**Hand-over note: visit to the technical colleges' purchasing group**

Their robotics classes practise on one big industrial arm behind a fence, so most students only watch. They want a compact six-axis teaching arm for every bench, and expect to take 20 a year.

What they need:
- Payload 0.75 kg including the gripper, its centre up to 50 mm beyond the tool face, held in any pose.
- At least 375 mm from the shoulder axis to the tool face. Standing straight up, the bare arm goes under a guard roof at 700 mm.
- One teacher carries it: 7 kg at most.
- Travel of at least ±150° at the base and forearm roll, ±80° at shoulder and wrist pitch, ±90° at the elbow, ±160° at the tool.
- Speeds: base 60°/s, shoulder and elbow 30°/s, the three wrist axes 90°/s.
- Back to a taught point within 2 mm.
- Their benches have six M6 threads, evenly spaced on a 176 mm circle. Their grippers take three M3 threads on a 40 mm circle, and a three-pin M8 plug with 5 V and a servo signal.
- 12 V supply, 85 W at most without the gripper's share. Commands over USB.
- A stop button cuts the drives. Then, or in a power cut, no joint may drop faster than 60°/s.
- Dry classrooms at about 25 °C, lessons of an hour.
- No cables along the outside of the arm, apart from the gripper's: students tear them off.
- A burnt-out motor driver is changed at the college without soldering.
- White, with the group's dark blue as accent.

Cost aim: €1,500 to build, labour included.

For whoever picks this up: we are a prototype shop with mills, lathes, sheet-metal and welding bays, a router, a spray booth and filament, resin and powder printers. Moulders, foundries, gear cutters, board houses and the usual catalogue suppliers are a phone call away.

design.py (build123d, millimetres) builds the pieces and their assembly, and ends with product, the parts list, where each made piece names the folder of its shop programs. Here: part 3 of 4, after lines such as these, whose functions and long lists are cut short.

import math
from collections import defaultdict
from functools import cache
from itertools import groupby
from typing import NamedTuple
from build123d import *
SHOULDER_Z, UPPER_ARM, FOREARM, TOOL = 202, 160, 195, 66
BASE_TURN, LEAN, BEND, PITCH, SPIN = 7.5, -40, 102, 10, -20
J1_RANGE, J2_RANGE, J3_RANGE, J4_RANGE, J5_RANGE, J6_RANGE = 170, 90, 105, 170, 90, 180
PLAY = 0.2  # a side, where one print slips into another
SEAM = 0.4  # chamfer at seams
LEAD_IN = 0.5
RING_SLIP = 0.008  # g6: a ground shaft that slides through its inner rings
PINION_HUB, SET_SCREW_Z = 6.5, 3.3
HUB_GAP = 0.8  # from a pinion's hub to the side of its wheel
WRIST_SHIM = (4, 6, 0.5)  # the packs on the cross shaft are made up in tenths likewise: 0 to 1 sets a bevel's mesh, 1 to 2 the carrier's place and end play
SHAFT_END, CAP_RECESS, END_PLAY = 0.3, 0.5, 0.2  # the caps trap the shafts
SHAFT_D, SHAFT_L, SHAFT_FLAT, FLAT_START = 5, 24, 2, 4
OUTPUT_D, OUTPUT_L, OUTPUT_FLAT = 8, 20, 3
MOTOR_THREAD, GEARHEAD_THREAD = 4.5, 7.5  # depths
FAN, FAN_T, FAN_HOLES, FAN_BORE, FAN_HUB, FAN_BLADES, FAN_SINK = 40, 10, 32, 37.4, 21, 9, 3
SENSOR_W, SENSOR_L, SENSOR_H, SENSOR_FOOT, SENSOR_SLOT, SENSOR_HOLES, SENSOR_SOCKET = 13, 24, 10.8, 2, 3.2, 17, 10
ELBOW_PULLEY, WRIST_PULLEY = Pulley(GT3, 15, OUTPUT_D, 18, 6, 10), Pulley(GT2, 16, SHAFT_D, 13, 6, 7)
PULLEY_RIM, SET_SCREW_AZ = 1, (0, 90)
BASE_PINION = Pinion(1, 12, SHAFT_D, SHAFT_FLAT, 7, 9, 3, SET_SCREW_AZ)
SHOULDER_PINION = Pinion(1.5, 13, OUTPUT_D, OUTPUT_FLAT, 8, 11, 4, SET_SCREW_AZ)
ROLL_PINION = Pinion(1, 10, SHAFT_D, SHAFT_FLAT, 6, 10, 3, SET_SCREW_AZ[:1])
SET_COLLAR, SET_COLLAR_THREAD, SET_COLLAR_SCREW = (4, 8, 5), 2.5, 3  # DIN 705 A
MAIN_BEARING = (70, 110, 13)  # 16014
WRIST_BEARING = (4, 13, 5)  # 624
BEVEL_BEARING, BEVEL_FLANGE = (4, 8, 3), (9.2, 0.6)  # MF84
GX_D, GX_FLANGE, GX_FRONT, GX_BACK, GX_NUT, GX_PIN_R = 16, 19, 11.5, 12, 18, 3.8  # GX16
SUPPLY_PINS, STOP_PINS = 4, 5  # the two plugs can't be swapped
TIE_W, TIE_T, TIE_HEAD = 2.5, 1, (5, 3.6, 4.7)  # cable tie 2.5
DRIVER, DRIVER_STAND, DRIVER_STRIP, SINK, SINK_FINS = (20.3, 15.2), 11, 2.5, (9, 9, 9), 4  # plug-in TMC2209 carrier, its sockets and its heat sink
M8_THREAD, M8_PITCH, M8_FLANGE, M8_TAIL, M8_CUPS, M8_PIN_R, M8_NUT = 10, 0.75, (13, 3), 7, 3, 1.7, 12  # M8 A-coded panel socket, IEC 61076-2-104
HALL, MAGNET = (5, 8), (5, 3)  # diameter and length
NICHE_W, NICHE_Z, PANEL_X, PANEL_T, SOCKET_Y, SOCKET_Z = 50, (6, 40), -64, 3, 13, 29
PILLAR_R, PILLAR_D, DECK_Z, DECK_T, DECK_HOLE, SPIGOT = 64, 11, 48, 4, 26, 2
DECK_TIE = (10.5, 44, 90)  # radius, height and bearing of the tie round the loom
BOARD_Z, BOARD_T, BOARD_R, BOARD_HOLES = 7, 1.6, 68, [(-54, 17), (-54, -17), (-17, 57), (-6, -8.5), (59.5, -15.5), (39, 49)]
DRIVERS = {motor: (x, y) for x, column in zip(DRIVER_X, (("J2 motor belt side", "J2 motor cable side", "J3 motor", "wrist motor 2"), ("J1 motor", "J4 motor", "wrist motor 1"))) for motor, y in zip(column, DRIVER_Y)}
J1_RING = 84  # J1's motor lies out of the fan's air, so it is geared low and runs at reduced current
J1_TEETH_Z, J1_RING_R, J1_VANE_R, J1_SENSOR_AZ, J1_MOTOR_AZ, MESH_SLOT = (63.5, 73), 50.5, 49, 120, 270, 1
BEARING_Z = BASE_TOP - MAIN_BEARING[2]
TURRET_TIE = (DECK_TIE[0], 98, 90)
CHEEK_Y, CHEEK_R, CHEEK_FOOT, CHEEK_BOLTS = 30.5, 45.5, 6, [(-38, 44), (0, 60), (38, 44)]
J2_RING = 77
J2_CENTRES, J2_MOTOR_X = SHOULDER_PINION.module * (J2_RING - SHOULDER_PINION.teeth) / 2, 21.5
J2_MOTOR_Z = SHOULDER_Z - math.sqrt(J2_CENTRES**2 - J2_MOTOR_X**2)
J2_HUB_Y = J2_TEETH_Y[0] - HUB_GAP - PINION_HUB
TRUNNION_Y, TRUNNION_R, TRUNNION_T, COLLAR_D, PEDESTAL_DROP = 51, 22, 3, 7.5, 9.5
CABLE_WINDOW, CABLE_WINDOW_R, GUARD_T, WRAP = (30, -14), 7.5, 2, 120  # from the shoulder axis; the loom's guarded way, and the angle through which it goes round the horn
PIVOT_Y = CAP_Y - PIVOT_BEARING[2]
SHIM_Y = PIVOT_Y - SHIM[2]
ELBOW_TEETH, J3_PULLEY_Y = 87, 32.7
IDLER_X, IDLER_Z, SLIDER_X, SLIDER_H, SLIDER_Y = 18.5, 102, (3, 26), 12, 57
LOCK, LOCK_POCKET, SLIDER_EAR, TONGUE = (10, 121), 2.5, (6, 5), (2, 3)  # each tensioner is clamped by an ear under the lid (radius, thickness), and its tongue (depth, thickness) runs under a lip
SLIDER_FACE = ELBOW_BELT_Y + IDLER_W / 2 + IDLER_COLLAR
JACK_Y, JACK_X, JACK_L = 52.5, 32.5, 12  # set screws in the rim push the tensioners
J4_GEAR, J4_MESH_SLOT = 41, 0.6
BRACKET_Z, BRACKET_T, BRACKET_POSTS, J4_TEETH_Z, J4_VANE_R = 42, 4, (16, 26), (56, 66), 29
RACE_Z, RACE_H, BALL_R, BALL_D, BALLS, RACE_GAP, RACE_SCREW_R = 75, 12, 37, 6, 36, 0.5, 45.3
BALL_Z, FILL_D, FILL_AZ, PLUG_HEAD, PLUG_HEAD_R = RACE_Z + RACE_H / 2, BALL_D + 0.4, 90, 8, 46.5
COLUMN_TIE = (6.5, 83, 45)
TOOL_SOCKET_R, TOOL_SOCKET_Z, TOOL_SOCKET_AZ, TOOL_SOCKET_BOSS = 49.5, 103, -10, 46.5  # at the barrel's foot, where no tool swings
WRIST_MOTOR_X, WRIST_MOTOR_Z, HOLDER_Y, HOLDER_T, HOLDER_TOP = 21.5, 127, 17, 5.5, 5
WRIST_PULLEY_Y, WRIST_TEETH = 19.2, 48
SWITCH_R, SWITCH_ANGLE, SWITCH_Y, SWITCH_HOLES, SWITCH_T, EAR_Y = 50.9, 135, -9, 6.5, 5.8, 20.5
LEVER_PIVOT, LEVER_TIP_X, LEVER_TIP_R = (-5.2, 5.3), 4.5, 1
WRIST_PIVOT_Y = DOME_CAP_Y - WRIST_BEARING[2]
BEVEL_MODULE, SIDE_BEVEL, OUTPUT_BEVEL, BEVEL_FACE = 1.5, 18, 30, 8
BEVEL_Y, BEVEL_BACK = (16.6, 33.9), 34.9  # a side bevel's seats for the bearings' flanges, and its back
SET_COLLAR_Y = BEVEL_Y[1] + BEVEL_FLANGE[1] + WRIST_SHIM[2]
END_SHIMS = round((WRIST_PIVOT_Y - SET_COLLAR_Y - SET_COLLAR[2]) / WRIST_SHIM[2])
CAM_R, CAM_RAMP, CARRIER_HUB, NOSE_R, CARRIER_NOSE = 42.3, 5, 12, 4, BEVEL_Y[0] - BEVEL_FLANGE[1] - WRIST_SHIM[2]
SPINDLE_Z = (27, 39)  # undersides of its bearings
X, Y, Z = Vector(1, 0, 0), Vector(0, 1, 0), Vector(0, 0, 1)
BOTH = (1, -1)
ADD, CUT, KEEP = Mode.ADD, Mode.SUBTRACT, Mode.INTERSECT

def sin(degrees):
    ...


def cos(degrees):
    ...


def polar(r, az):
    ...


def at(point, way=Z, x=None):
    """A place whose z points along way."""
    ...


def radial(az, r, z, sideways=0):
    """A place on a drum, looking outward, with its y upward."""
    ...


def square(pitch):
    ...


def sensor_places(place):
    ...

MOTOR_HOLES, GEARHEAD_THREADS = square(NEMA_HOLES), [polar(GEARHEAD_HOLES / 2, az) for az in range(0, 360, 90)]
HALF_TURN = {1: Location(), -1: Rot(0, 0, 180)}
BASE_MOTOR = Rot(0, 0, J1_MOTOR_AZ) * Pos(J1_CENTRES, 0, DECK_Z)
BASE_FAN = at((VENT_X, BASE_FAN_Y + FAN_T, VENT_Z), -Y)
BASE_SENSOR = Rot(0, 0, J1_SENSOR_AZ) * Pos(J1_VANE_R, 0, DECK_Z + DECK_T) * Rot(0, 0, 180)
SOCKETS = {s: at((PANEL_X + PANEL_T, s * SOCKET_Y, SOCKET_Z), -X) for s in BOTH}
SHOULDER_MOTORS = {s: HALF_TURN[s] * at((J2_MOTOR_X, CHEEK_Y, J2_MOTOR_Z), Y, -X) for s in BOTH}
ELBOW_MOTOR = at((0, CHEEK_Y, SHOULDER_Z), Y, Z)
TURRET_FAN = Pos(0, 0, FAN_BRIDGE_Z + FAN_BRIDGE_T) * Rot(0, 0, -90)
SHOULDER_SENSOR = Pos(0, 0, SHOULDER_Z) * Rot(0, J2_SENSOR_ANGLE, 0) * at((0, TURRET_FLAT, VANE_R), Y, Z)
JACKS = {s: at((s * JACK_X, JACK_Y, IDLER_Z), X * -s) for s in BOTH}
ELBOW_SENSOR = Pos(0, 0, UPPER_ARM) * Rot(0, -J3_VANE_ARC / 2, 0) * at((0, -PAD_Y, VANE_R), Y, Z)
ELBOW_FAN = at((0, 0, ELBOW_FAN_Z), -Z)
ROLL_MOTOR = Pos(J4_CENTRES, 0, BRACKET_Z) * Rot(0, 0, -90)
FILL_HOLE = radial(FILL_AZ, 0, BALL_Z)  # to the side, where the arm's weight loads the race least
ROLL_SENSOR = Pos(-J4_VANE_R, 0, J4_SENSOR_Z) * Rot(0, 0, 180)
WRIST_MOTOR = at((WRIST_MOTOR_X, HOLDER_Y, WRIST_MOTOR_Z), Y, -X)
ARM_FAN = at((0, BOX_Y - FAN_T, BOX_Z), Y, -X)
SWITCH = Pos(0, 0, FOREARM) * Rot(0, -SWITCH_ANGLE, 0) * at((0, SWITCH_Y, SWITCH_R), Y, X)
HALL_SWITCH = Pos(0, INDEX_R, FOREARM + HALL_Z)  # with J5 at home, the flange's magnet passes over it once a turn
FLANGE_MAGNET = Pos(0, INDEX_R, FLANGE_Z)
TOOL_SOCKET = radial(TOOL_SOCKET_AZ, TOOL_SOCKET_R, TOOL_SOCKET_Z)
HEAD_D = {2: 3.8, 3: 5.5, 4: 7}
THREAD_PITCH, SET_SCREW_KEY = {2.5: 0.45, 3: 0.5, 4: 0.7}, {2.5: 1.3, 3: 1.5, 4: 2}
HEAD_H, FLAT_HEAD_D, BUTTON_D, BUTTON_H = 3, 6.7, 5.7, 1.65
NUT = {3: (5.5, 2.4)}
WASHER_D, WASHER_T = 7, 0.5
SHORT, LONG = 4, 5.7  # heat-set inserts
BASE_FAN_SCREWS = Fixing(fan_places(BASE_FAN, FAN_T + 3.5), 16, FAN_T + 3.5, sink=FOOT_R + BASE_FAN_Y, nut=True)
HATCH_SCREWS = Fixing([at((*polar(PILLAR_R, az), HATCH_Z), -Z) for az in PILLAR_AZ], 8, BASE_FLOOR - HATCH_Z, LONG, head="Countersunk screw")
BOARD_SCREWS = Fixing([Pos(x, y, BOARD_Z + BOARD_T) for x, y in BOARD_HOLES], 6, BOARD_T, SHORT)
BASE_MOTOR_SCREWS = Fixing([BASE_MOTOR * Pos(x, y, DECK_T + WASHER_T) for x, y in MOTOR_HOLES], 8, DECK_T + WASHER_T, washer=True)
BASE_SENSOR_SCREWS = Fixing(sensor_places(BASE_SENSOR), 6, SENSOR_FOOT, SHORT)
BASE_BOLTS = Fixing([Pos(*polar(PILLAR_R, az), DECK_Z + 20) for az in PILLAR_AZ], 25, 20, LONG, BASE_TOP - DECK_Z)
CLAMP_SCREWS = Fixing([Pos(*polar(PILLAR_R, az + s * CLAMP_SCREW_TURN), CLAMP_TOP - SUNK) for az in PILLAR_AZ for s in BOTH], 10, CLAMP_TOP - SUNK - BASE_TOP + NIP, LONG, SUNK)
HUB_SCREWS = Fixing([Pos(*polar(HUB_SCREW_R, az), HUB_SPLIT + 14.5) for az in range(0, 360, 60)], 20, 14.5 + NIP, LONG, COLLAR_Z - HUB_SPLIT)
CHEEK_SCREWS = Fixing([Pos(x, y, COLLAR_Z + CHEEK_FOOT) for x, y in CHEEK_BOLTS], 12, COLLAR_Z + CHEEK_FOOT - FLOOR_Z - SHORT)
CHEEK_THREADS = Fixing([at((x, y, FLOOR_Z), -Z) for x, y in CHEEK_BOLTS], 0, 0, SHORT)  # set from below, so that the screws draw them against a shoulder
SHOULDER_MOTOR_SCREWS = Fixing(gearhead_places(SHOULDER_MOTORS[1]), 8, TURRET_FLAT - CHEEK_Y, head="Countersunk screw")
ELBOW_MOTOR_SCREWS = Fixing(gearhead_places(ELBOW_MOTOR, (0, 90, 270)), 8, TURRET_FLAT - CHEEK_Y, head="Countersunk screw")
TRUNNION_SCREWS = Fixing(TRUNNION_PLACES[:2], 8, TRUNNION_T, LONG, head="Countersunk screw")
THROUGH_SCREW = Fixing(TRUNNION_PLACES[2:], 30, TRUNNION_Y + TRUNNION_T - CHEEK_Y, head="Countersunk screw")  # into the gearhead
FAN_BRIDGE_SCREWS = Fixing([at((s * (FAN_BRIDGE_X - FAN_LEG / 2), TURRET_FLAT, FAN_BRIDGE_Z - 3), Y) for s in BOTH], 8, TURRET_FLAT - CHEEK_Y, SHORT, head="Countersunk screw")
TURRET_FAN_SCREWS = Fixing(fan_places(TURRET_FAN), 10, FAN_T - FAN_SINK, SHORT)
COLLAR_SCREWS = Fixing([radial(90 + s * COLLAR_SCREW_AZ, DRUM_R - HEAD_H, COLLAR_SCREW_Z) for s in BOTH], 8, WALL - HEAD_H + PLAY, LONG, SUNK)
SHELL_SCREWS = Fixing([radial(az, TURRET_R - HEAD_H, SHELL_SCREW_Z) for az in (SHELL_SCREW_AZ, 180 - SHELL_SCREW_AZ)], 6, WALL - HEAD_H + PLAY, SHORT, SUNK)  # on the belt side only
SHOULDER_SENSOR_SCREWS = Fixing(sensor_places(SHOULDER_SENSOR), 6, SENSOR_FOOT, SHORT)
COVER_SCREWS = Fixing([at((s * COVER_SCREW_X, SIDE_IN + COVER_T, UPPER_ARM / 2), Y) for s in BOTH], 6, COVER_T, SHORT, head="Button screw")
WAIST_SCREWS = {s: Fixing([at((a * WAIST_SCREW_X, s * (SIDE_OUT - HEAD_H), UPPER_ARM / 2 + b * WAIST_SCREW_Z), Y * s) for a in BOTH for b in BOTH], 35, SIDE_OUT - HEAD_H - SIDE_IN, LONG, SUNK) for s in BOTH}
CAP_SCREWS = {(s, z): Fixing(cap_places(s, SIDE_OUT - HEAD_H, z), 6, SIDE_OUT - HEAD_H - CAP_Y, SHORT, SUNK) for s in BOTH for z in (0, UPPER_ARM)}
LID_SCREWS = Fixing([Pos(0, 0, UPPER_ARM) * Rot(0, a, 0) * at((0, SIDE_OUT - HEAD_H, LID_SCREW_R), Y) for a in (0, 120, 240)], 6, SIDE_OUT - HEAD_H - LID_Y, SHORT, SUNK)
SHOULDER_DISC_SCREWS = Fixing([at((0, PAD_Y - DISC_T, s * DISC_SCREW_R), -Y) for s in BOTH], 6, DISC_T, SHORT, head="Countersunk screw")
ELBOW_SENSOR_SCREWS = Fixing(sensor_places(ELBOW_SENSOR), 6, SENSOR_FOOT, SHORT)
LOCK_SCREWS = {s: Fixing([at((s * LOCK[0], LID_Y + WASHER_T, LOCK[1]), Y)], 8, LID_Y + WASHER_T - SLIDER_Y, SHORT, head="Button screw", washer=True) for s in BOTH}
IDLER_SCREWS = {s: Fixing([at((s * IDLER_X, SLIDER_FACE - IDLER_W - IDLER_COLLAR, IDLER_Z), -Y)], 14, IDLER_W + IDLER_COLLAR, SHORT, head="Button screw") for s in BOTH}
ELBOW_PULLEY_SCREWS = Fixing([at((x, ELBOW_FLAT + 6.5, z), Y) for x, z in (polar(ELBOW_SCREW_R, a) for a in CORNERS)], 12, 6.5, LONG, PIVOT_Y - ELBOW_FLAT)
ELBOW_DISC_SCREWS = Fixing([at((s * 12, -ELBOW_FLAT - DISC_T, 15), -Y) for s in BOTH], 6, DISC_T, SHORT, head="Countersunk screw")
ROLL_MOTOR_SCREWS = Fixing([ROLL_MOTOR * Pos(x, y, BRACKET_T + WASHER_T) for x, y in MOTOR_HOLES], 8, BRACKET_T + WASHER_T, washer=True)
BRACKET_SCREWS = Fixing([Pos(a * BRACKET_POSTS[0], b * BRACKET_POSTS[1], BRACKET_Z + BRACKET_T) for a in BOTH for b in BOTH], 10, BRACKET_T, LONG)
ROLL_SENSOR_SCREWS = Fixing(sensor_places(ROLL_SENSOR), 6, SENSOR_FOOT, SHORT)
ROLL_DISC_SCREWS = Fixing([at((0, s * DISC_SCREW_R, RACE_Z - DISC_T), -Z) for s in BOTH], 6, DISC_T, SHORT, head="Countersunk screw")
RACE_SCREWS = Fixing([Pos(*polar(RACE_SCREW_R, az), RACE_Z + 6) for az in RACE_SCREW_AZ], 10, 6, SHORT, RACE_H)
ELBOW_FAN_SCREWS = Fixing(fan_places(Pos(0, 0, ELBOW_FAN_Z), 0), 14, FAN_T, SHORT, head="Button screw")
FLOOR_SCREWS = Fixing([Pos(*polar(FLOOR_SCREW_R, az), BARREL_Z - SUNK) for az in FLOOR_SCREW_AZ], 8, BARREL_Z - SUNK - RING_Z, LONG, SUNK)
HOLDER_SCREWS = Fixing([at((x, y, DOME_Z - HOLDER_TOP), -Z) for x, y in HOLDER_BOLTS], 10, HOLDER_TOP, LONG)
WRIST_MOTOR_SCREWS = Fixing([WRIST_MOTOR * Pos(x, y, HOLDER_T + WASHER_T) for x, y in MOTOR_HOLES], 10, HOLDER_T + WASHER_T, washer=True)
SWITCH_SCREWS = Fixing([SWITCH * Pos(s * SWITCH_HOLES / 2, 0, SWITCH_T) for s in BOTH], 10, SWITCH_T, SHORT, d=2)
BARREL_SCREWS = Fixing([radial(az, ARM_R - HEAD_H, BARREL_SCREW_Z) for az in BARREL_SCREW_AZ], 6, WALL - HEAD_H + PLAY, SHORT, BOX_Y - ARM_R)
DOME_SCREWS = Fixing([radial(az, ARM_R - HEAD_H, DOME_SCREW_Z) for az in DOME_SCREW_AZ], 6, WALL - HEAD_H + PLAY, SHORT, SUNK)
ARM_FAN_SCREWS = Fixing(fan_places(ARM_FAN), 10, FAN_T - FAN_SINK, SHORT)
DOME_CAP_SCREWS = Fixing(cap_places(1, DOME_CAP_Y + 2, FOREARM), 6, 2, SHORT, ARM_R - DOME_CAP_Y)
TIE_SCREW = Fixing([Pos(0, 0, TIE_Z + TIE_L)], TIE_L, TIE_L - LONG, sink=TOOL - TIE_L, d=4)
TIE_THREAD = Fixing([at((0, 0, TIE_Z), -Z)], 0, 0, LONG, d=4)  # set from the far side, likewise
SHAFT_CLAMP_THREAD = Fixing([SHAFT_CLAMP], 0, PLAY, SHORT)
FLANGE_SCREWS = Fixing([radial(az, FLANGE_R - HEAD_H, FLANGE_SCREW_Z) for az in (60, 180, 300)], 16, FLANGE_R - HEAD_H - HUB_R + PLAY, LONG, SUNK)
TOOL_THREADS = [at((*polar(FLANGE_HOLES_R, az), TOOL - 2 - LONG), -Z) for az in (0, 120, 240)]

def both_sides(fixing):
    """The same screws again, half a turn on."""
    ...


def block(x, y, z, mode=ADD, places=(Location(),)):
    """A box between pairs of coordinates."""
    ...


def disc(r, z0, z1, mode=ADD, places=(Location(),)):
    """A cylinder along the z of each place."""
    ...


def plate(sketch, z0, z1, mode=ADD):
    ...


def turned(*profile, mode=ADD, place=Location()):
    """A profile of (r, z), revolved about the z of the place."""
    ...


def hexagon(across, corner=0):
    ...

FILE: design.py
@cache
def make_shim(size):
    with BuildPart() as shim:
        disc(size[1] / 2, 0, size[2])
        disc(size[0] / 2 + 0.03, 0, size[2], CUT)
    return shim.part


@cache
def make_magnet():
    with BuildPart() as magnet:
        disc(MAGNET[0] / 2, 0, MAGNET[1])
        chamfer(magnet.edges().filter_by(GeomType.CIRCLE), 0.15)
    return magnet.part


@cache
def make_hall_switch():
    """Its lead leaves at z = 0."""
    with BuildPart() as switch:
        disc(HALL[0] / 2, 0, HALL[1])
        chamfer(switch.edges().group_by(Axis.Z)[-1], SHAFT_END)
    return switch.part


@cache
def make_stepper_driver():
    """The carrier on its two socket strips; the fins run along y."""
    (x, y), top, pitch = (v / 2 for v in DRIVER), DRIVER_STAND + BOARD_T, (SINK[0] - 1) / (SINK_FINS - 1)
    with BuildPart() as driver:
        for s in BOTH:
            block((-x, x), (s * y, s * (y - DRIVER_STRIP)), (0, DRIVER_STAND))
        block((-x, x), (-y, y), (DRIVER_STAND, top))
        block((-4.8, 4.8), (-2.2, 2.2), (top, top + 1))
        block((-SINK[0] / 2, SINK[0] / 2), (-SINK[1] / 2, SINK[1] / 2), (top + 1, top + 1 + SINK[2]))
        block((1, pitch), (-y, y), (top + 3, top + 1 + SINK[2]), CUT, [Pos(k * pitch - SINK[0] / 2, 0) for k in range(SINK_FINS - 1)])
    return driver.part


@cache
def make_tool_socket():
    """The flange bears on the outside of the panel at z = 0."""
    pins = [Pos(*polar(M8_PIN_R, az)) for az in (30, 150, 270)]
    with BuildPart() as socket:
        disc(M8_FLANGE[0] / 2, 0, M8_FLANGE[1])
        chamfer(socket.edges().group_by(Axis.Z)[-1], SEAM)
        disc(M8_THREAD / 2, -M8_TAIL, 0)
        disc(4, -4, M8_FLANGE[1], CUT)
        disc(2.7, -4, M8_FLANGE[1] - LEAD_IN)
        disc(0.5, -3, M8_FLANGE[1], CUT, pins)
        disc(0.7, -M8_TAIL - M8_CUPS, -M8_TAIL, places=pins)
    return socket.part


@cache
def make_ball():
    with BuildPart() as ball:
        Sphere(BALL_D / 2)
    return ball.part


@cache
def make_fan_frame():
    """The air leaves at z = 0, between the struts."""
    holes = [Pos(x, y) for x, y in square(FAN_HOLES)]
    with BuildPart() as frame:
        with BuildSketch():
            RectangleRounded(FAN, FAN, 1.5)
            Circle(FAN_BORE / 2, mode=CUT)
        extrude(amount=FAN_T)
        disc(FAN_HUB / 2, 0, 2)
        block((0, FAN / 2 - 1), (-1.5, 1.5), (0, 2), places=[Rot(0, 0, az) for az in range(0, 360, 90)])
        disc(1.5, 2, 7)
        disc(1.7, 0, FAN_T, CUT, holes)
        disc(3, FAN_T - FAN_SINK, FAN_T, CUT, holes)
    return frame.part


@cache
def make_fan_rotor():
    with BuildPart() as blade:
        for r, lean in ((FAN_HUB / 2 - 1, 48), (FAN_BORE / 2 - 1.6, 34)):
            with BuildSketch(Plane((r, 0, 6), (0, cos(lean), sin(lean)), X)):
                Rectangle(5.6 / sin(lean), 0.8)
        loft(ruled=True)
    with BuildPart() as rotor:
        disc(FAN_HUB / 2, 2.4, FAN_T - 0.4)
        fillet(rotor.edges().group_by(Axis.Z)[-1], 0.8)
        with PolarLocations(0, FAN_BLADES):
            add(blade.part)
        disc(1.55, 0, 7.1, CUT)
    return rotor.part


@cache
def make_optical_switch():
    """A vane passes along y through its slot; the socket looks toward +x."""
    with BuildPart() as switch:
        block((-SENSOR_W / 2, SENSOR_W / 2), (-SENSOR_L / 2, SENSOR_L / 2), (0, SENSOR_FOOT))
        for s in BOTH:
            block((s * SENSOR_SLOT / 2, s * 6), (-3.15, 3.15), (0, SENSOR_H))
        block((6, SENSOR_SOCKET), (-4, 4), (0, 4.5))
        disc(1.6, -SENSOR_FOOT, 0, CUT, sensor_places(Location()))
    return switch.part


@cache
def make_microswitch():
    with BuildPart() as case:
        block((-6.4, 6.4), (-1.5, 5), (0, SWITCH_T))
        block((-0.25, 0.25), (-5, 0), (2.3, 3.5), places=[Pos(x, 0) for x in (-5.08, 0, 5.08)])
        disc(1.1, 0, SWITCH_T, CUT, [Pos(s * SWITCH_HOLES / 2, 0) for s in BOTH])
        disc(0.65, 1.2, 4.6, CUT, [Pos(*LEVER_PIVOT)])
    return case.part


@cache
def make_microswitch_lever():
    """Its rounded tip rides on the rim of the carrier."""
    tip = Vector(LEVER_TIP_X, SWITCH_R - math.sqrt((CAM_R + LEVER_TIP_R + 0.02) ** 2 - LEVER_TIP_X**2))
    with BuildPart() as lever:
        with BuildSketch() as leaf:
            with Locations(tip):
                Circle(LEVER_TIP_R)
                Rectangle(3, 2, align=(Align.CENTER, Align.MAX), mode=CUT)
            with Locations(LEVER_PIVOT):
                Circle(0.6)
            Polygon(LEVER_PIVOT, tip, tip + Y * 0.3, Vector(LEVER_PIVOT) + Y * 0.3, align=None)
        plate(leaf.sketch, 1.3, 4.5)
    return lever.part


@cache
def make_socket(pins):
    """The flange bears on the back of the panel at z = 0."""
    with BuildPart() as socket:
        disc(GX_D / 2, -7.5, GX_FRONT)
        disc(GX_FLANGE / 2, -2.5, 0)
        disc(6.6, 1, GX_FRONT, CUT)
        disc(0.75, -GX_BACK, GX_FRONT - 2, places=[Pos(*polar(GX_PIN_R, 360 * k / pins)) for k in range(pins)])
    return socket.part


@cache
def make_socket_nut(d, across):
    with BuildPart() as nut:
        plate(hexagon(across), 0, 2)
        disc(d / 2, 0, 2, CUT)
    return nut.part


@cache
def make_cable_tie(r):
    with BuildPart() as tie:
        turned((r, 0), (r + TIE_T, 0), (r + TIE_T, TIE_W), (r, TIE_W))
        block((-TIE_HEAD[0] / 2, TIE_HEAD[0] / 2), (r, r + TIE_HEAD[1]), ((TIE_W - TIE_HEAD[2]) / 2, (TIE_W + TIE_HEAD[2]) / 2))
    return tie.part


@cache
def make_washer():
    with BuildPart() as washer:
        turned((1.6, 0), (WASHER_D / 2, 0), (WASHER_D / 2, WASHER_T), (1.6, WASHER_T))
    return washer.part


@cache
def make_screw(length, head="Screw", d=3):
    r, tip = d / 2, 0.12 * d
    shank = [(0, -length), (r - tip, -length), (r, tip - length)]
    top, key, depth = {"Screw": (d, {2: 1.5, 3: 2.5, 4: 3}[d], 0.55 * d), "Button screw": (BUTTON_H, 2, 1), "Countersunk screw": (0, 2, 1.3)}[head]
    with BuildPart() as screw:
        turned(*shank, *{"Screw": [(r, 0), (HEAD_D[d] / 2, 0), (HEAD_D[d] / 2, 0.9 * d), (HEAD_D[d] / 2 - 0.08 * d, d)],
                         "Button screw": [(r, 0), (BUTTON_D / 2, 0), (BUTTON_D / 2, 0.25), (2.6, 0.66), (2, 1.3), (1.3, BUTTON_H)],
                         "Countersunk screw": [(r, r - FLAT_HEAD_D / 2), (FLAT_HEAD_D / 2, 0)]}[head], (0, top))
        plate(hexagon(key), top - depth, top, CUT)
    return screw.part


@cache
def make_set_screw(length, d=3):
    r, tip = d / 2, 0.12 * d
    with BuildPart() as screw:
        turned((0, -length), (r - tip, -length), (r, tip - length), (r, 0), (0, 0))
        plate(hexagon(SET_SCREW_KEY[d]), -min(2.3, 0.4 * length), 0, CUT)
    return screw.part


@cache
def make_insert(length, d=3):
    with BuildPart() as insert:
        turned((d / 2, 0), ((d + 1) / 2, 0), ((d + 1) / 2, -length), (d / 2, -length))
    return insert.part


@cache
def make_nut(d):
    across, height = NUT[d]
    with BuildPart() as nut:
        plate(hexagon(across), 0, height)
        corner, edge = across / 2 / cos(30), 0.14 * height
        turned((d / 2, 0), (across / 2, 0), (corner, edge), (corner, height - edge), (across / 2, height), (d / 2, height), mode=KEEP)
    return nut.part


FRAMES = {"base": Rot(0, 0, -BASE_TURN), "turret": Location(), "upper arm": Pos(0, 0, SHOULDER_Z) * Rot(0, LEAN, 0)}
FRAMES["elbow"] = FRAMES["forearm"] = FRAMES["upper arm"] * Pos(0, 0, UPPER_ARM) * Rot(0, BEND, 0)
FRAMES["carrier"] = FRAMES["forearm"] * Pos(0, 0, FOREARM) * Rot(0, PITCH, 0)
FRAMES["tool"] = FRAMES["carrier"] * Rot(0, 0, SPIN)

places, bodies, pieces = defaultdict(list), defaultdict(list), {}
joins, joints, couples, order = [], [], [], []


def point(link, p):
    return [round(v, 4) for v in (FRAMES[link] * Pos(Vector(p))).position]


def heading(link, way):
    return [round(v, 6) for v in (FRAMES[link] * Pos(Vector(way))).position - FRAMES[link].position]


def axis_of(place):
    return Plane(place).z_dir


def fit(piece, link, place=Location(), body=None):
    """Places a copy in a link's frame, and gives its name."""
    places[piece].append(FRAMES[link] * place)
    bodies[body or link].append(name := f"{piece}-{len(places[piece])}")
    return name


def hinge(name, link, place, limits=None, moves=None):
    joints.append({"name": name, "type": "hinge", "on": link, "moves": moves or name, "at": point(link, place.position), "axis": heading(link, axis_of(place)), **({"range": limits} if limits else {})})


def put(copies, link=None, *moves):
    """A step of the assembly; the moves lead from its place outward."""
    step = {"put": [copies] if isinstance(copies, str) else list(copies)}
    if len(moves) == 1:
        return {**step, "from": heading(link, moves[0].normalized()), "travel": round(moves[0].length, 3)}
    return {**step, "path": [heading(link, m) for m in moves]} if moves else step


def group(name, *steps):
    """What is built aside first."""
    order.append({"group": name, "steps": [s for step in steps for s in (step if isinstance(step, list) else [step])]})
    return "@" + name


def then(*steps):
    order.extend(s for step in steps for s in (step if isinstance(step, list) else [step]))


def along_axes(copies, link, spots, travel, *onward):
    """Steps that bring copies in along the z of their places, parallel ones together."""
    ways = defaultdict(list)
    for name, place in zip(copies, spots):
        ways[tuple(round(v, 6) + 0 for v in axis_of(place))].append(name)
    return [put(names, link, Vector(way) * travel, *onward) for way, names in ways.items()]


def standard(kind, size, link, place, body=None):
    """A copy of a standard fastener."""
    norm = {"Screw": "ISO4762", "Button screw": "ISO7380", "Countersunk screw": "ISO10642", "Set screw": "ISO4026", "Insert": "INSERT", "Nut": "ISO4032", "Washer": "ISO7089"}[kind]
    pieces[f"{kind} {size}"] = {"bought": f"{norm} {size}", "finish": "brass" if kind == "Insert" else "stainless steel"}
    return fit(f"{kind} {size}", link, place, body)


def screws(f, link, turn=Location(), body=None, travel=60):
    spots = [turn * p for p in f.places]
    washers = [standard("Washer", f"M{f.d}", link, p * Pos(0, 0, -WASHER_T), body) for p in spots if f.washer]
    return along_axes(washers, link, spots, travel) + along_axes([standard(f.head, f"M{f.d}x{f.length}", link, p, body) for p in spots], link, spots, travel)


def inserts(host, link, *fixings, turn=Location(), body=None, travel=60):
    steps = []
    for f in fixings:
        spots = [turn * p * Pos(0, 0, -f.grip) for p in f.places]
        copies = [standard("Insert", f"M{f.d}x{f.insert}", link, p, body) for p in spots]
        joins.extend([copy, host, "press"] for copy in copies)  # all inserts are knurled and melted in with a hot tip
        steps += along_axes(copies, link, spots, travel)
    return steps


def nuts(f, link, *onward, travel=30):
    spots = [p * Pos(0, 0, -f.grip - NUT[f.d][1]) for p in f.places]
    return along_axes([standard("Nut", f"M{f.d}", link, p) for p in spots], link, spots, -travel, *onward)


def with_inserts(piece, link, *fixings, place=Location(), turn=Location()):
    host = fit(piece, link, place)
    return group(host, put(host), inserts(host, link, *fixings, turn=turn))


def tied(piece, link, tie, host):
    """A tie round the loom and its post, which keeps the twist from the plugs."""
    _, z, az = tie
    joins.append([strap := fit(piece, link, Rot(0, 0, az) * Pos(0, 0, z)), host, "tie"])
    return {"put": [strap], "in_place": "tied"}


def motor(kind, link, place, rotor, flat):
    """A stepper whose shaft is a body of its own, its flat looking along flat. Gives its copies and the shaft's place."""
    shaft_place = at(place.position, axis_of(place), flat)
    hinge(rotor, link, place)
    return [fit(f"{kind} case", link, place), fit(f"{kind} stator", link, place), fit(f"{kind} shaft", link, shaft_place, rotor)], shaft_place


def set_screw(length, link, place, tip, body=None, d=3):
    """The step that turns a set screw in along the z of the place, until its tip lies at z = tip."""
    return put(standard("Set screw", f"M{d}x{length}", link, place * Pos(0, 0, tip + length), body), link, axis_of(place) * 60)


def pinion_on(piece, link, place, rotor, size):
    """The first set screw bears on the flat. A second, on the round, comes in the hub, and is tightened from the same side after a quarter turn of the shaft."""
    wheel = fit(piece, link, place, rotor)
    first, *second = (set_screw(int(size.hub_r - tip), link, place * radial(az, 0, SET_SCREW_Z), tip, rotor, size.thread) for az, tip in zip(size.screw_az, (size.flat, size.bore / 2)))
    return [put(group(wheel, put(wheel), second) if second else wheel, link, axis_of(place) * 40), first]


def pulley_on(piece, link, place, rotor, flat, size):
    """One set screw bears on the flat, the other on the round."""
    steps = [put(fit(piece, link, place, rotor), link, axis_of(place) * 40)]
    return steps + [set_screw(round((size.d - size.bore) / 2), link, place * radial(az, 0, size.hub / 2), tip, rotor) for az, tip in zip(SET_SCREW_AZ, (flat, size.bore / 2))]


def bearing(kind, link, place, inner, outer, housing=None):
    """Both rings; the outer one is pressed into its housing, or clamped if none is named."""
    rings = [fit(f"{kind} inner ring", link, place, inner), fit(f"{kind} outer ring", link, place, outer)]
    joins.extend([[rings[1], housing, "press"]] if housing else [])
    return rings


def fan(name, link, place):
    hinge(name, link, place)
    return [fit("Fan frame", link, place), fit("Fan rotor", link, place, name)]


def meshing(towards, ring_tooth, ring_teeth, teeth, near):
    """The angle of the pinion's tooth that lies nearest to near, when it meshes in the direction towards."""
    exact, step = towards + (ring_tooth - towards) * ring_teeth / teeth, 360 / teeth
    return exact + step * round((near - exact) / step)


def drive_train():
    """Places every copy, in the order of assembly."""
    hinge("J1", "base", Pos(0, 0, BEARING_Z + MAIN_BEARING[2] / 2), [-J1_RANGE - BASE_TURN, J1_RANGE - BASE_TURN], "turret")
    hinge("J2", "turret", at((0, 0, SHOULDER_Z), Y), [-J2_RANGE - LEAN, J2_RANGE - LEAN], "upper arm")
    hinge("J3", "upper arm", at((0, 0, UPPER_ARM), Y), [-J3_RANGE - BEND, J3_RANGE - BEND], "elbow")
    hinge("J4", "elbow", Pos(0, 0, BALL_Z), [-J4_RANGE, J4_RANGE], "forearm")
    hinge("J5", "forearm", at((0, 0, FOREARM), Y), [-J5_RANGE - PITCH, J5_RANGE - PITCH], "carrier")
    hinge("J6", "carrier", Pos(0, 0, SPINDLE_Z[1]), [-J6_RANGE - SPIN, J6_RANGE - SPIN], "tool")
    build_base()
    build_turret()
    build_upper_arm()
    build_forearm()
    close_base()


def build_base():
    link = "base"
    shell = fit("Lower base", link)
    then(put(shell), inserts(shell, link, BASE_BOLTS, HATCH_SCREWS, travel=70))
    then(put(fan("base fan", link, BASE_FAN), link, axis_of(BASE_FAN) * -8, Z * 70), screws(BASE_FAN_SCREWS, link), nuts(BASE_FAN_SCREWS, link, Z * 70, travel=8))
    for piece, place in zip(("Stop socket", "Supply socket"), SOCKETS.values()):
        then(put(fit(piece, link, place), link, X * 14, Z * 60), put(fit(f"{piece} nut", link, place * Pos(0, 0, PANEL_T)), link, X * -50))
    deck = fit("Motor deck", link)
    stepper, shaft_place = motor("Long motor", link, BASE_MOTOR, "J1 motor", Vector(polar(1, meshing(J1_MOTOR_AZ, BASE_TURN, J1_RING, BASE_PINION.teeth, J1_MOTOR_AZ - 135))))
    wheel = pinion_on("Base pinion", link, shaft_place * Pos(0, 0, J1_TEETH_Z[0] - HUB_GAP - PINION_HUB - DECK_Z), "J1 motor", BASE_PINION)
    unit = group("deck", put(deck), inserts(deck, link, BASE_SENSOR_SCREWS), put(stepper, link, Z * -40), screws(BASE_MOTOR_SCREWS, link), wheel,
                 put(fit("Optical switch", link, BASE_SENSOR), link, Z * 40), screws(BASE_SENSOR_SCREWS, link))
    then(put(unit, link, Z * 70), put(with_inserts("Upper base", link, CLAMP_SCREWS), link, Z * 40), screws(BASE_BOLTS, link))
    # The gear is pressed into the bearing on the bench and hangs from it; the two lift out together while the mesh is set.
    gear, rings = fit("Base gear", "turret"), bearing("Main bearing", link, Pos(0, 0, BEARING_Z), "turret", link)
    joins.append([gear, rings[0], "press"])
    then(put(group("swivel", put(gear), inserts(gear, "turret", HUB_SCREWS), put(rings, link, Z * 30)), link, Z * 50))
    then(put(fit("Bearing clamp", link), link, Z * 30), screws(CLAMP_SCREWS, link))
    couples.append({"follows": "J1 motor", "drive": "J1", "ratio": J1_RING / BASE_PINION.teeth, "between": ["Base pinion-1", "Base gear-1"]})


def close_base():
    """The loom is tied under the deck with its bow of slack above, and plugged in with the hatch hanging on its loop."""
    link = "base"
    then(tied("Large cable tie", link, DECK_TIE, "Motor deck-1"))
    hatch = fit("Hatch", link)
    board, drivers = fit("Control board", link, Pos(0, 0, BOARD_Z)), [fit("Stepper driver", link, Pos(x, y, BOARD_Z + BOARD_T)) for x, y in DRIVERS.values()]
    joins.extend([driver, board, "solder"] for driver in drivers)  # the sockets are soldered, and the carriers plug into them
    controller = group("controller", put(hatch), inserts(hatch, link, BOARD_SCREWS), put(group(board, put(board), put(drivers, link, Z * 30)), link, Z * 30), screws(BOARD_SCREWS, link))
    then(put(controller, link, Z * -40), screws(HATCH_SCREWS, link))


SHOULDER_SHAFTS = {}


def build_turret():
    link = "turret"
    then(put(with_inserts("Turret floor", link, both_sides(CHEEK_THREADS)), link, Z * 40), screws(HUB_SCREWS, link), tied("Large cable tie", link, TURRET_TIE, "Turret floor-1"))
    for s, piece in zip(BOTH, ("Belt cheek", "Cable cheek")):
        turn, plate_copy = HALF_TURN[s], fit(piece, link)
        towards = math.degrees(math.atan2(J2_MOTOR_Z - SHOULDER_Z, s * J2_MOTOR_X))
        tooth = meshing(towards, -LEAN, J2_RING, SHOULDER_PINION.teeth, 90 - 90 * s)
        stepper, SHOULDER_SHAFTS[s] = motor("Geared motor", link, SHOULDER_MOTORS[s], f"J2 motor {SIDE_NAMES[s]}", Vector(cos(tooth), 0, sin(tooth)))
        steps = [put(plate_copy), inserts(plate_copy, link, COLLAR_SCREWS, TRUNNION_SCREWS, turn=turn), put(stepper, link, Y * -s * 40), screws(SHOULDER_MOTOR_SCREWS, link, turn)]
        if s > 0:
            stepper, shaft_place = motor("Geared motor", link, ELBOW_MOTOR, "J3 motor", Z)
            geared = group("elbow motor", put(stepper), pulley_on("Elbow motor pulley", link, shaft_place * Pos(0, 0, J3_PULLEY_Y - CHEEK_Y), "J3 motor", OUTPUT_FLAT, ELBOW_PULLEY))
            steps += [put(geared, link, Y * -90), screws(ELBOW_MOTOR_SCREWS, link), inserts(plate_copy, link, SHOULDER_SENSOR_SCREWS)]
        then(put(group(piece, *steps), link, Y * s * 120), screws(CHEEK_SCREWS, link, turn, travel=160))
    then(put(with_inserts("Fan bridge", link, both_sides(FAN_BRIDGE_SCREWS), TURRET_FAN_SCREWS), link, Z * 40), screws(both_sides(FAN_BRIDGE_SCREWS), link))
    then(put(fan("turret fan", link, TURRET_FAN), link, Z * 30), screws(TURRET_FAN_SCREWS, link))
    then(put(with_inserts("Collar", link, SHELL_SCREWS), link, Z * 160), screws(both_sides(COLLAR_SCREWS), link))
    then(put(fit("Turret shell", link), link, Z * 130), screws(SHELL_SCREWS, link))
    then(put(fit("Optical switch", link, SHOULDER_SENSOR), link, Y * 60), screws(SHOULDER_SENSOR_SCREWS, link))
    trunnion_on(-1)


def trunnion_on(s):
    link = "turret"
    then(put(fit("Trunnion", link, HALF_TURN[s] * at((0, TRUNNION_Y, SHOULDER_Z), Y)), link, Y * s * 40), screws(TRUNNION_SCREWS, link, HALF_TURN[s]))


SIDE_NAMES = {1: "belt side", -1: "cable side"}


def shoulder_pinion(s):
    rotor = f"J2 motor {SIDE_NAMES[s]}"
    then(pinion_on("Shoulder pinion", "turret", SHOULDER_SHAFTS[s] * Pos(0, 0, J2_HUB_Y - CHEEK_Y), rotor, SHOULDER_PINION))
    couples.append({"follows": rotor, "drive": "J2", "ratio": s * J2_RING / SHOULDER_PINION.teeth, "between": [f"Shoulder pinion-{len(places['Shoulder pinion'])}", f"{SIDE_NAMES[s].capitalize()} shoulder-1"]})


def shim(s, z, body):
    return put(fit("Shim", "upper arm", at((0, s * SHIM_Y, z), Y * s), body), "upper arm", Y * s * 30)


def close_pivot(s, z, inner, housing):
    link = "upper arm"
    then(put(bearing("Pivot bearing", link, at((0, s * PIVOT_Y, z), Y * s), inner, link, housing), link, Y * s * 30))
    then(put(fit("Pivot cap", link, HALF_TURN[s] * Pos(0, 0, z)), link, Y * s * 30), screws(CAP_SCREWS[s, z], link))

def build_upper_arm():
    link = "upper arm"
    bridge = fit("Bridge", link)
    spine = group("bridge", put(bridge), inserts(bridge, link, *WAIST_SCREWS.values(), both_sides(COVER_SCREWS)),
                  put(fit("Inner cover", link, HALF_TURN[-1]), link, Y * -30), screws(COVER_SCREWS, link, HALF_TURN[-1]))
    then(put(spine, link, Y * -130))
    shoulder_pinion(-1)
    upper, lower = fit("Cable side elbow", link), fit("Cable side shoulder", link)
    then(put(group(upper, put(upper), inserts(upper, link, CAP_SCREWS[-1, UPPER_ARM], ELBOW_SENSOR_SCREWS), put(fit("Optical switch", link, ELBOW_SENSOR), link, Y * 40), screws(ELBOW_SENSOR_SCREWS, link)), link, Y * -50))
    then(put(group(lower, put(lower), inserts(lower, link, CAP_SCREWS[-1, 0])), link, Y * -50))
    then(screws(WAIST_SCREWS[-1], link), shim(-1, 0, "turret"))
    close_pivot(-1, 0, "turret", lower)
    close_pivot(-1, UPPER_ARM, "elbow", upper)
    then(put(build_elbow(), link, Y * 140))
    then(put(fit("Belt cover", link), link, Y * 50), screws(COVER_SCREWS, link))
    # The endless belt goes over the small pulley's rim through the pedestal's relief, then over the large one's, and its slack runs are laid inside the cover's pegs.
    then(put(fit("Elbow pulley", "elbow"), link, Y * 50), screws(ELBOW_PULLEY_SCREWS, "elbow"), {"put": [fit("Elbow belt", link)], "in_place": "wound"})
    trunnion_on(1)
    then(screws(THROUGH_SCREW, "turret"))
    shoulder_pinion(1)
    lower, upper = fit("Belt side shoulder", link), fit("Belt side elbow", link)
    then(put(group(lower, put(lower), inserts(lower, link, CAP_SCREWS[1, 0], SHOULDER_DISC_SCREWS), put(fit("Shoulder sensor disc", link), link, Y * -40), screws(SHOULDER_DISC_SCREWS, link)), link, Y * 50))
    steps = [put(upper), inserts(upper, link, LID_SCREWS, CAP_SCREWS[1, UPPER_ARM])]
    for s in BOTH:
        insert = standard("Insert", f"M3x{SHORT}", link, JACKS[s])
        joins.append([insert, upper, "press"])
        steps.append(put(insert, link, X * -s * 8, Y * -40))
    for s, piece in zip(BOTH, ("Front tensioner", "Rear tensioner")):
        steps += [put(with_inserts(piece, link, IDLER_SCREWS[s], LOCK_SCREWS[s]), link, Z * (TONGUE[0] + PLAY), Y * -40), screws(LOCK_SCREWS[s], link)]
    for k, s in enumerate(BOTH, 1):
        place, name = at((s * IDLER_X, SLIDER_FACE, IDLER_Z), -Y), f"idler {k}"
        hinge(name, link, place)
        couples.append({"follows": name, "drive": "J3", "between": [f"Idler wheel-{k}", "Elbow pulley-1"], "belt": "Elbow belt-1", "crossed": True})  # it rolls on the belt's back
        steps += [put([fit("Idler sleeve", link, place), fit("Idler wheel", link, place, name)], link, Y * -30), screws(IDLER_SCREWS[s], link),
                  set_screw(JACK_L, link, at((0, JACK_Y, IDLER_Z), X * s), SLIDER_X[1])]
    # This half goes on with its tensioners backed off, so that the idlers pass behind the belt.
    then(put(group(upper, *steps), link, Y * 50), screws(WAIST_SCREWS[1], link), shim(1, 0, "turret"), shim(1, UPPER_ARM, "elbow"))
    close_pivot(1, 0, "turret", lower)
    close_pivot(1, UPPER_ARM, "elbow", upper)
    # The jacks tighten the belt and lift it off the pegs; the lock screws are then drawn tight from outside, and the lid covers them.
    then(put(fit("Elbow lid", link), link, Y * 30), screws(LID_SCREWS, link))
    # The motor stands in the turret, so it also turns with J2; the controller adds that turn
    couples.append({"follows": "J3 motor", "drive": "J3", "between": ["Elbow motor pulley-1", "Elbow pulley-1"], "belt": "Elbow belt-1"})


def build_elbow():
    link = "elbow"
    bracket = fit("Roll bracket", link)
    stepper, shaft_place = motor("Long motor", link, ROLL_MOTOR, "J4 motor", Vector(polar(1, 180 / ROLL_PINION.teeth)))
    wheel = pinion_on("Roll pinion", link, shaft_place * Pos(0, 0, J4_TEETH_Z[0] - HUB_GAP - PINION_HUB - BRACKET_Z), "J4 motor", ROLL_PINION)
    drive = group("roll drive", put(bracket), inserts(bracket, link, ROLL_SENSOR_SCREWS), put(stepper, link, Z * -40), screws(ROLL_MOTOR_SCREWS, link), wheel,
                  put(fit("Optical switch", link, ROLL_SENSOR), link, Z * 30), screws(ROLL_SENSOR_SCREWS, link))
    couples.append({"follows": "J4 motor", "drive": "J4", "ratio": -J4_GEAR / ROLL_PINION.teeth, "between": ["Roll pinion-1", "Roll column-1"]})
    column = fit("Roll column", "forearm")
    steps = [put(column), inserts(column, "forearm", FLOOR_SCREWS, ROLL_DISC_SCREWS), put(fit("Roll sensor disc", "forearm"), link, Z * -40), screws(ROLL_DISC_SCREWS, "forearm"),
             put(fit("Outer race", link), link, Z * 30)]
    # The balls go in through the plug's hole and roll round to their places, the farthest first.
    for az in sorted((360 * k / BALLS - 180 for k in range(BALLS)), key=abs, reverse=True):
        ball = fit("Ball", link, Pos(*polar(BALL_R, FILL_AZ + az), BALL_Z))
        steps.append(put(ball, link, axis_of(FILL_HOLE) * 30) | ({"turn": {"at": point(link, (0, 0, BALL_Z)), "axis": heading(link, Z), "angle": -az}} if az else {}))
    race = group("roll bearing", *steps, put(fit("Race plug", link), link, axis_of(FILL_HOLE) * 30))
    shell, rod = fit("Elbow body", link), fit("Elbow shaft", link, at((0, 0, 0), Y))
    joins.append([rod, shell, "press"])
    return group("elbow body", put(shell), inserts(shell, link, ELBOW_PULLEY_SCREWS, ELBOW_DISC_SCREWS, BRACKET_SCREWS, RACE_SCREWS), inserts(shell, link, ELBOW_FAN_SCREWS, travel=140),
                 put(fan("elbow fan", link, ELBOW_FAN), link, Z * 140), screws(ELBOW_FAN_SCREWS, link, travel=140), put(rod, link, Y * 130),
                 put(drive, link, Z * 90), screws(BRACKET_SCREWS, link), put(race, link, Z * 50), screws(RACE_SCREWS, link),
                 put(fit("Elbow sensor disc", link), link, Y * -40), screws(ELBOW_DISC_SCREWS, link), shim(-1, UPPER_ARM, link))


def build_forearm():
    """The wrist is finished on the bench, plugged in on the slack of its leads, and lowered into the barrel."""
    link = "forearm"
    then(tied("Small cable tie", link, COLUMN_TIE, "Roll column-1"))
    then(put(with_inserts("Forearm floor", link, BARREL_SCREWS), link, Z * 30), screws(FLOOR_SCREWS, link))
    barrel, out = fit("Barrel", link), axis_of(TOOL_SOCKET)
    socket = [put(fit("Tool socket", link, TOOL_SOCKET), link, out * 30), put(fit("Tool socket nut", link, TOOL_SOCKET * at((0, 0, TOOL_SOCKET_BOSS - TOOL_SOCKET_R), -Z)), link, out * -20, Z * -30)]
    then(put(group(barrel, put(barrel), inserts(barrel, link, both_sides(ARM_FAN_SCREWS), DOME_SCREWS), socket), link, Z * 30), screws(BARREL_SCREWS, link))
    then(put(build_wrist(), link, Z * 80), screws(DOME_SCREWS, link))
    for k, turn in enumerate(HALF_TURN.values(), 1):
        then(put(fan(f"forearm fan {k}", link, turn * ARM_FAN), link, axis_of(turn * ARM_FAN) * 30), screws(ARM_FAN_SCREWS, link, turn))


def wrist_drives():
    """Steps that hang both motors from the dome. Each belt hangs from its side bevel; it is drawn through its holder's window and hooked over the motor's pulley in the open."""
    link, drives = "forearm", []
    for k, turn in enumerate(HALF_TURN.values(), 1):
        holder, rotor = fit("Motor holder", link, turn), f"wrist motor {k}"
        stepper, shaft_place = motor("Small motor", link, turn * WRIST_MOTOR, rotor, Z)
        unit = group(rotor, put(stepper), pulley_on("Wrist motor pulley", link, shaft_place * Pos(0, 0, WRIST_PULLEY_Y - HOLDER_Y), rotor, SHAFT_FLAT, WRIST_PULLEY))
        steps = [put(holder), put(unit, link, axis_of(shaft_place) * -50), screws(WRIST_MOTOR_SCREWS, link, turn)]
        if k == 2:
            steps += [inserts(holder, link, SWITCH_SCREWS), put([fit("Microswitch", link, SWITCH), fit("Microswitch lever", link, SWITCH, "home lever")], link, Y * 50), screws(SWITCH_SCREWS, link)]
            hinge("home lever", link, SWITCH * Pos(*LEVER_PIVOT, SWITCH_T / 2), [-14, 0])
        drives += [put(group(holder, *steps), link, Z * -60), *screws(HOLDER_SCREWS, link, turn)]
        couples.append({"follows": rotor, "drive": f"side bevel {k}", "between": [f"Wrist motor pulley-{k}", f"Side bevel-{k}"], "belt": f"Wrist belt-{k}"})
    return drives


def wrist_shims(side, y, count=1):
    """The steps that slide a pack of shims onto the cross shaft."""
    return [put(fit("Wrist shim", "carrier", at((0, side * (y + k * WRIST_SHIM[2]), 0), Y * side)), "carrier", Y * side * 40) for k in range(count)]


def build_differential():
    """It is finished and shimmed on the bench, on its own shaft, where two set collars keep the side bevels in mesh; the belts are hung on last."""
    link, shaft_r = "carrier", (WRIST_BEARING[0] - RING_SLIP) / 2
    wheel = fit("Carrier", link)
    lower, upper = (bearing("Spindle bearing", link, Pos(0, 0, z), "tool", link, wheel) for z in SPINDLE_Z)
    output, spindle = with_inserts("Output bevel", "tool", TIE_THREAD), with_inserts("Tool spindle", "tool", FLANGE_SCREWS)
    joins.append(["Tool spindle-1", "Output bevel-1", "press"])
    steps = [put(wheel), inserts(wheel, link, SHAFT_CLAMP_THREAD), put(upper, link, Z * 20), put(lower, link, Z * -6, Y * 40), put(output, link, Y * 50), put(spindle, link, Z * 50), screws(TIE_SCREW, "tool"),
             put(fit("Cross shaft", link, at((0, 0, 0), Y)), link, Y * 70), set_screw(CARRIER_HUB - WRIST_BEARING[0] // 2, link, at((0, 0, 0), -Z), shaft_r)]
    for k, (s, turn) in enumerate(HALF_TURN.items(), 1):
        name, clock = f"side bevel {k}", (SPIN - 90) * OUTPUT_BEVEL / SIDE_BEVEL
        place, collar = turn * at((0, 0, 0), Y, (-sin(clock), 0, cos(clock))), at((0, s * SET_COLLAR_Y, 0), Y * s, -Z)
        gear, out = fit("Side bevel", link, place, name), axis_of(place)
        front = bearing("Bevel bearing", link, place * Pos(0, 0, BEVEL_Y[0] - BEVEL_FLANGE[1]), link, name, gear)
        back = bearing("Bevel bearing", link, place * at((0, 0, BEVEL_Y[1] + BEVEL_FLANGE[1]), -Z), link, name, gear)
        steps += [wrist_shims(s, CARRIER_NOSE), put(group(gear, put(gear), put(front, link, out * -20), put(back, link, out * 20)), link, out * 40), wrist_shims(s, SET_COLLAR_Y - WRIST_SHIM[2]),
                  put(fit("Set collar", link, collar), link, out * 30), set_screw(SET_COLLAR_SCREW, link, collar * radial(0, 0, SET_COLLAR[2] / 2), shaft_r, d=SET_COLLAR_THREAD)]
        hinge(name, link, place * Pos(0, 0, sum(BEVEL_Y) / 2))  # counted from the carrier; its motor also turns with J5
        couples.append({"follows": name, "drive": "J6", "ratio": -OUTPUT_BEVEL / SIDE_BEVEL, "between": [gear, "Output bevel-1"]})
    return group("differential", *steps, *[{"put": [fit("Wrist belt", "forearm", turn)], "in_place": "wound"} for turn in HALF_TURN.values()])


def build_wrist():
    """The differential comes up into the dome as one, and the bearings go onto its shaft from outside."""
    link = "forearm"
    dome = fit("Dome", link)
    joins.append([index := fit("Hall switch", link, HALL_SWITCH), dome, "glue"])
    steps = [put(dome), inserts(dome, link, both_sides(DOME_CAP_SCREWS), both_sides(HOLDER_SCREWS)), put(index, link, Z * -100), put(build_differential(), link, Z * -110)]
    for s, turn in HALF_TURN.items():
        steps += [wrist_shims(s, SET_COLLAR_Y + SET_COLLAR[2], END_SHIMS),
                  put(bearing("Wrist bearing", "carrier", at((0, s * WRIST_PIVOT_Y, 0), Y * s), "carrier", link, dome), link, Y * s * 30),
                  put(fit("Dome cap", link, turn), link, Y * s * 30), screws(DOME_CAP_SCREWS, link, turn)]
    flange = fit("Tool flange", "tool")
    threads = [standard("Insert", f"M3x{LONG}", "tool", p) for p in TOOL_THREADS]
    joins.extend([copy, flange, "press"] for copy in threads)
    joins.append([magnet := fit("Magnet", "tool", FLANGE_MAGNET), flange, "glue"])
    return group("wrist", *steps, wrist_drives(), put(group(flange, put(flange), put([*threads, magnet], "tool", Z * -20)), "tool", Z * 30), screws(FLANGE_SCREWS, "tool"))


# ---- Parts list
def made(material, finish, *names):
    pieces.update({name: {"folder": name.lower().replace(" ", "_"), "material": material, "finish": finish} for name in names})


def bought(name, sold_as, material, finish, grams, **more):
    pieces[name] = {"bought": sold_as, "material": material, "finish": finish, "grams": grams, **more}


def tapped(holes, depth):
    return [{"male": False, "d": 3, "pitch": 0.5, "from": [x, y, 0], "to": [x, y, -depth]} for x, y in holes]


def tapped_hub(bore_r, hub_r, z, turns, d=3):
    return [{"male": False, "d": d, "pitch": THREAD_PITCH[d], "from": [*polar(bore_r, az), z], "to": [*polar(hub_r, az), z]} for az in turns]


def parts_list():
    # Shells, covers and plain pieces are filament prints; wheels, races, the halves with the shoulder's teeth and what a warm motor is screwed to are sintered nylon.
    made("PETG", "white paint", "Lower base", "Upper base", "Belt side elbow", "Cable side elbow", "Elbow lid", "Dome",
         "Collar", "Turret shell", "Barrel", "Dome cap", "Inner cover", "Belt cover", "Bridge", "Pivot cap", "Tool flange")
    made("PETG", "#1b2358 paint", "Turret floor", "Bearing clamp", "Forearm floor")
    made("PETG", "white plastic", "Hatch", "Fan bridge", "Front tensioner", "Rear tensioner")
    made("PETG", "black plastic", "Shoulder sensor disc", "Elbow sensor disc", "Roll sensor disc")
    made("PA12", "white paint", "Elbow body", "Belt side shoulder", "Cable side shoulder")
    made("PA12", "white plastic", "Motor deck", "Belt cheek", "Cable cheek")
    made("PA12", "light grey plastic", "Base gear", "Elbow pulley", "Roll bracket", "Roll column", "Outer race", "Race plug", "Motor holder", "Side bevel", "Output bevel")
    made("PA12", "black plastic", "Tool spindle")
    made("PA12", "#1b2358 plastic", "Carrier")
    made("steel C45", "blackened steel", "Trunnion")
    made("tool steel O1", "ground steel", "Elbow shaft", "Cross shaft")
    made("FR4", "green plastic", "Control board")
    for kind, sold_as, holes, depth, grams in (
            ("Long motor", "NEMA stepper motor 17, 42 x 40, D shaft 5, 0.42 N m, 1.5 A", MOTOR_HOLES, MOTOR_THREAD, (55, 220, 5)),
            ("Small motor", "NEMA stepper motor 17, 42 x 34, D shaft 5, 0.26 N m, 1.3 A", MOTOR_HOLES, MOTOR_THREAD, (53, 163, 4)),
            ("Geared motor", "stepper motor 42 x 33, 0.26 N m, 1.3 A, with planetary gearbox 36 mm, 5.18 to 1, D shaft 8", GEARHEAD_THREADS, GEARHEAD_THREAD, (220, 160, 10))):
        bought(f"{kind} case", sold_as, "die-cast aluminium", "aluminium", grams[0], threads=tapped(holes, depth))
        bought(f"{kind} stator", sold_as, "laminated steel", "black paint", grams[1])
        bought(f"{kind} shaft", sold_as, "stainless steel 303", "ground steel", grams[2])
    for kind, sold_as, grams in (("Main bearing", "ball bearing 16014 ZZ, 70 x 110 x 13", (145, 290)), ("Pivot bearing", "ball bearing 605 ZZ, 5 x 14 x 5", (1, 2.5)),
                                 ("Bevel bearing", "flanged ball bearing MF84 ZZ, 4 x 8 x 3", (0.2, 0.5))):
        bought(f"{kind} inner ring", sold_as, "bearing steel", "ground steel", grams[0])
        bought(f"{kind} outer ring", sold_as, "bearing steel", "ground steel", grams[1])
    for kind, number in (("Wrist bearing", 624), ("Spindle bearing", 6801)):
        pieces.update({f"{kind} {ring} ring": {"bought": f"BEARING {number}"} for ring in ("inner", "outer")})
    pieces["Ball"] = {"bought": f"BALL {BALL_D}"}
    pieces["Magnet"] = {"bought": f"MAGNET {MAGNET[0]}x{MAGNET[1]}"}
    for name, size, grams in (("Elbow motor pulley", ELBOW_PULLEY, 6), ("Wrist motor pulley", WRIST_PULLEY, 3.5)):
        bought(name, f"timing pulley GT{size.belt.pitch}, {size.teeth} teeth, {size.belt.width} mm belt, bore {size.bore}", "aluminium 6061", "aluminium", grams,
               threads=tapped_hub(size.bore / 2, size.d / 2, size.hub / 2, SET_SCREW_AZ))
    for name, size, grams in (("Base pinion", BASE_PINION, 13), ("Shoulder pinion", SHOULDER_PINION, 30), ("Roll pinion", ROLL_PINION, 8)):
        bought(name, f"motor pinion, steel, module {size.module}, {size.teeth} teeth, no profile shift, bore {size.bore}, hub tapped M{size.thread}", "steel C45", "blackened steel", grams,
               threads=tapped_hub(size.bore / 2, size.hub_r, SET_SCREW_Z, size.screw_az, size.thread))
    bought("Elbow belt", "timing belt round-tooth 3 mm (GT3), 9 wide, endless, 492 long, 164 teeth", "rubber", "black rubber", 11)
    bought("Wrist belt", "timing belt round-tooth 2 mm, 6 wide, endless, 208 long, 104 teeth", "rubber", "black rubber", 1.6)
    bought("Idler wheel", "smooth belt idler 15 x 10, no flanges, with ball bearings, bore 3", "aluminium 6061", "aluminium", 3)
    bought("Idler sleeve", "smooth belt idler 15 x 10, no flanges, with ball bearings, bore 3", "bearing steel", "ground steel", 1.2)
    bought("Set collar", "set collar 4 x 8 x 5, steel, DIN 705 A, tapped M2.5", "steel", "zinc steel", 1.4,
           threads=tapped_hub(SET_COLLAR[0] / 2, SET_COLLAR[1] / 2, SET_COLLAR[2] / 2, [0], SET_COLLAR_THREAD))
    bought("Wrist shim", "shim ring 4 x 6 x 0.5, steel", "steel", "ground steel", 0.06)
    bought("Shim", "shim ring 5 x 10 x 0.5, steel, DIN 988", "steel", "ground steel", 0.2)
    bought("Stepper driver", "plug-in stepper driver TMC2209, 4.75 to 29 V, 2 A rms, current set over UART, with aluminium heat sink and socket strips", "fr4 and aluminium", "aluminium", 4)
    bought("Hall switch", "Hall switch 5 V, 5 mT, potted in a 5 x 8 barrel, with lead and plug", "pbt", "black plastic", 0.5)
    bought("Tool socket", "M8 A-coded panel socket, 3 pins, short housing, 60 V, 3 A", "brass, nickel plated", "nickel", 5,
           threads=[{"male": True, "d": M8_THREAD, "pitch": M8_PITCH, "from": [0, 0, -M8_TAIL], "to": [0, 0, 0]}])
    bought("Tool socket nut", f"panel nut M{M8_THREAD} x {M8_PITCH}", "brass, nickel plated", "nickel", 0.8, threads=[{"male": False, "d": M8_THREAD, "pitch": M8_PITCH, "from": [0, 0, 0], "to": [0, 0, 2]}])
    for name in ("Large cable tie", "Small cable tie"):
        bought(name, "nylon cable tie, 2.5 wide, its tail cut flush", "pa66", "black plastic", 0.3)
    bought("Fan frame", "axial fan 40 x 40 x 10, 12 V, 1 W, 11 m3/h, counterbored corners", "pbt, glass-filled", "black plastic", 10)
    bought("Fan rotor", "axial fan 40 x 40 x 10, 12 V, 1 W, 11 m3/h, counterbored corners", "pbt, glass-filled", "black plastic", 7)
    bought("Optical switch", "slotted optical switch 5 V, 3.2 mm slot, with 3-pin socket", "pbt", "black plastic", 2)
    bought("Microswitch", "subminiature microswitch with leaf lever, 13 x 6, 3 A", "pbt", "black plastic", 0.5)
    bought("Microswitch lever", "subminiature microswitch with leaf lever, 13 x 6, 3 A", "stainless steel 301", "stainless steel", 0.1)
    for name, pins in (("Supply socket", SUPPLY_PINS), ("Stop socket", STOP_PINS)):
        bought(name, f"GX16 aviation panel socket, {pins} pins, 5 A a pin", "zinc alloy, nickel plated", "nickel", 12, threads=[{"male": True, "d": GX_D, "pitch": 1, "from": [0, 0, 0], "to": [0, 0, GX_FRONT]}])
        bought(f"{name} nut", "panel nut M16 x 1", "brass, nickel plated", "nickel", 1.4, threads=[{"male": False, "d": GX_D, "pitch": 1, "from": [0, 0, 0], "to": [0, 0, 2]}])


# ---- Cables
MOTOR_CABLE, SIGNAL_CABLE, POWER_WIRE, FAN_WIRE, BEND_DIAMETERS = 3, 2, 2, 1, 3.3
POLES = {1: "red rubber", -1: "black rubber"}
SWITCH_X, SWITCH_ROWS, FAN_X, FAN_ROWS, POWER_ROW, BRAKED_X, BRAKED_ROWS = (-44, -34, -24), (16.5, 23.5), (-38, -30, -22), (30.5, 37), 46.5, -8, (2, 18, 34)
BRAKED = ("J2 motor belt side", "J2 motor cable side", "J3 motor")
SWITCHES = ("J1 switch", "J2 switch", "J3 switch", "J4 switch", "J5 switch", "J6 switch")
FANS = ("base fan", "turret fan", "elbow fan", "forearm fan 1", "forearm fan 2")
PLUGS = {  # on the control board
    **{name: (BRAKED_X, y) for name, y in zip(BRAKED, BRAKED_ROWS)},
    "J1 motor": (45, -16.5), "J4 motor": (60, 14), "wrist motor 1": (43, 40.5), "wrist motor 2": (9, 49.5),
    **dict(zip(SWITCHES, [(x, y) for y in SWITCH_ROWS for x in SWITCH_X])),
    **dict(zip(FANS, [(x, y) for y in FAN_ROWS for x in FAN_X])),
    "tool": (-41, -26), "supply": (-34, POWER_ROW), "stop": (-3, POWER_ROW),
}
POWER_WAYS = {"supply": 2, "stop": 3}  # JST VH, with the poles on the outer pins, so that neither plug reaches both poles of the other's header
SLACK_LOOP = [(-46, 6), (-46, -16), (-30, -16)]  # the cables lie in a loop under the deck, so that the hatch can be lowered 50 mm
LOOM_Z, FLOOR_RUN_Z, CHANNEL_X, TRAY_Y, FOREARM_RUN_Z, POWER_PITCH = 35, 118, 48, -43.5, 100.4, 3.96
BOW_Z, BOW = (53, 73, 93), 1.8  # between the ties of deck and turret the leads bow outward, which is the slack for J1's twist
LOOM_X, WINDOW_Z, SPAN_Z = 2, SHOULDER_Z + CABLE_WINDOW[1], SHOULDER_Z - 6
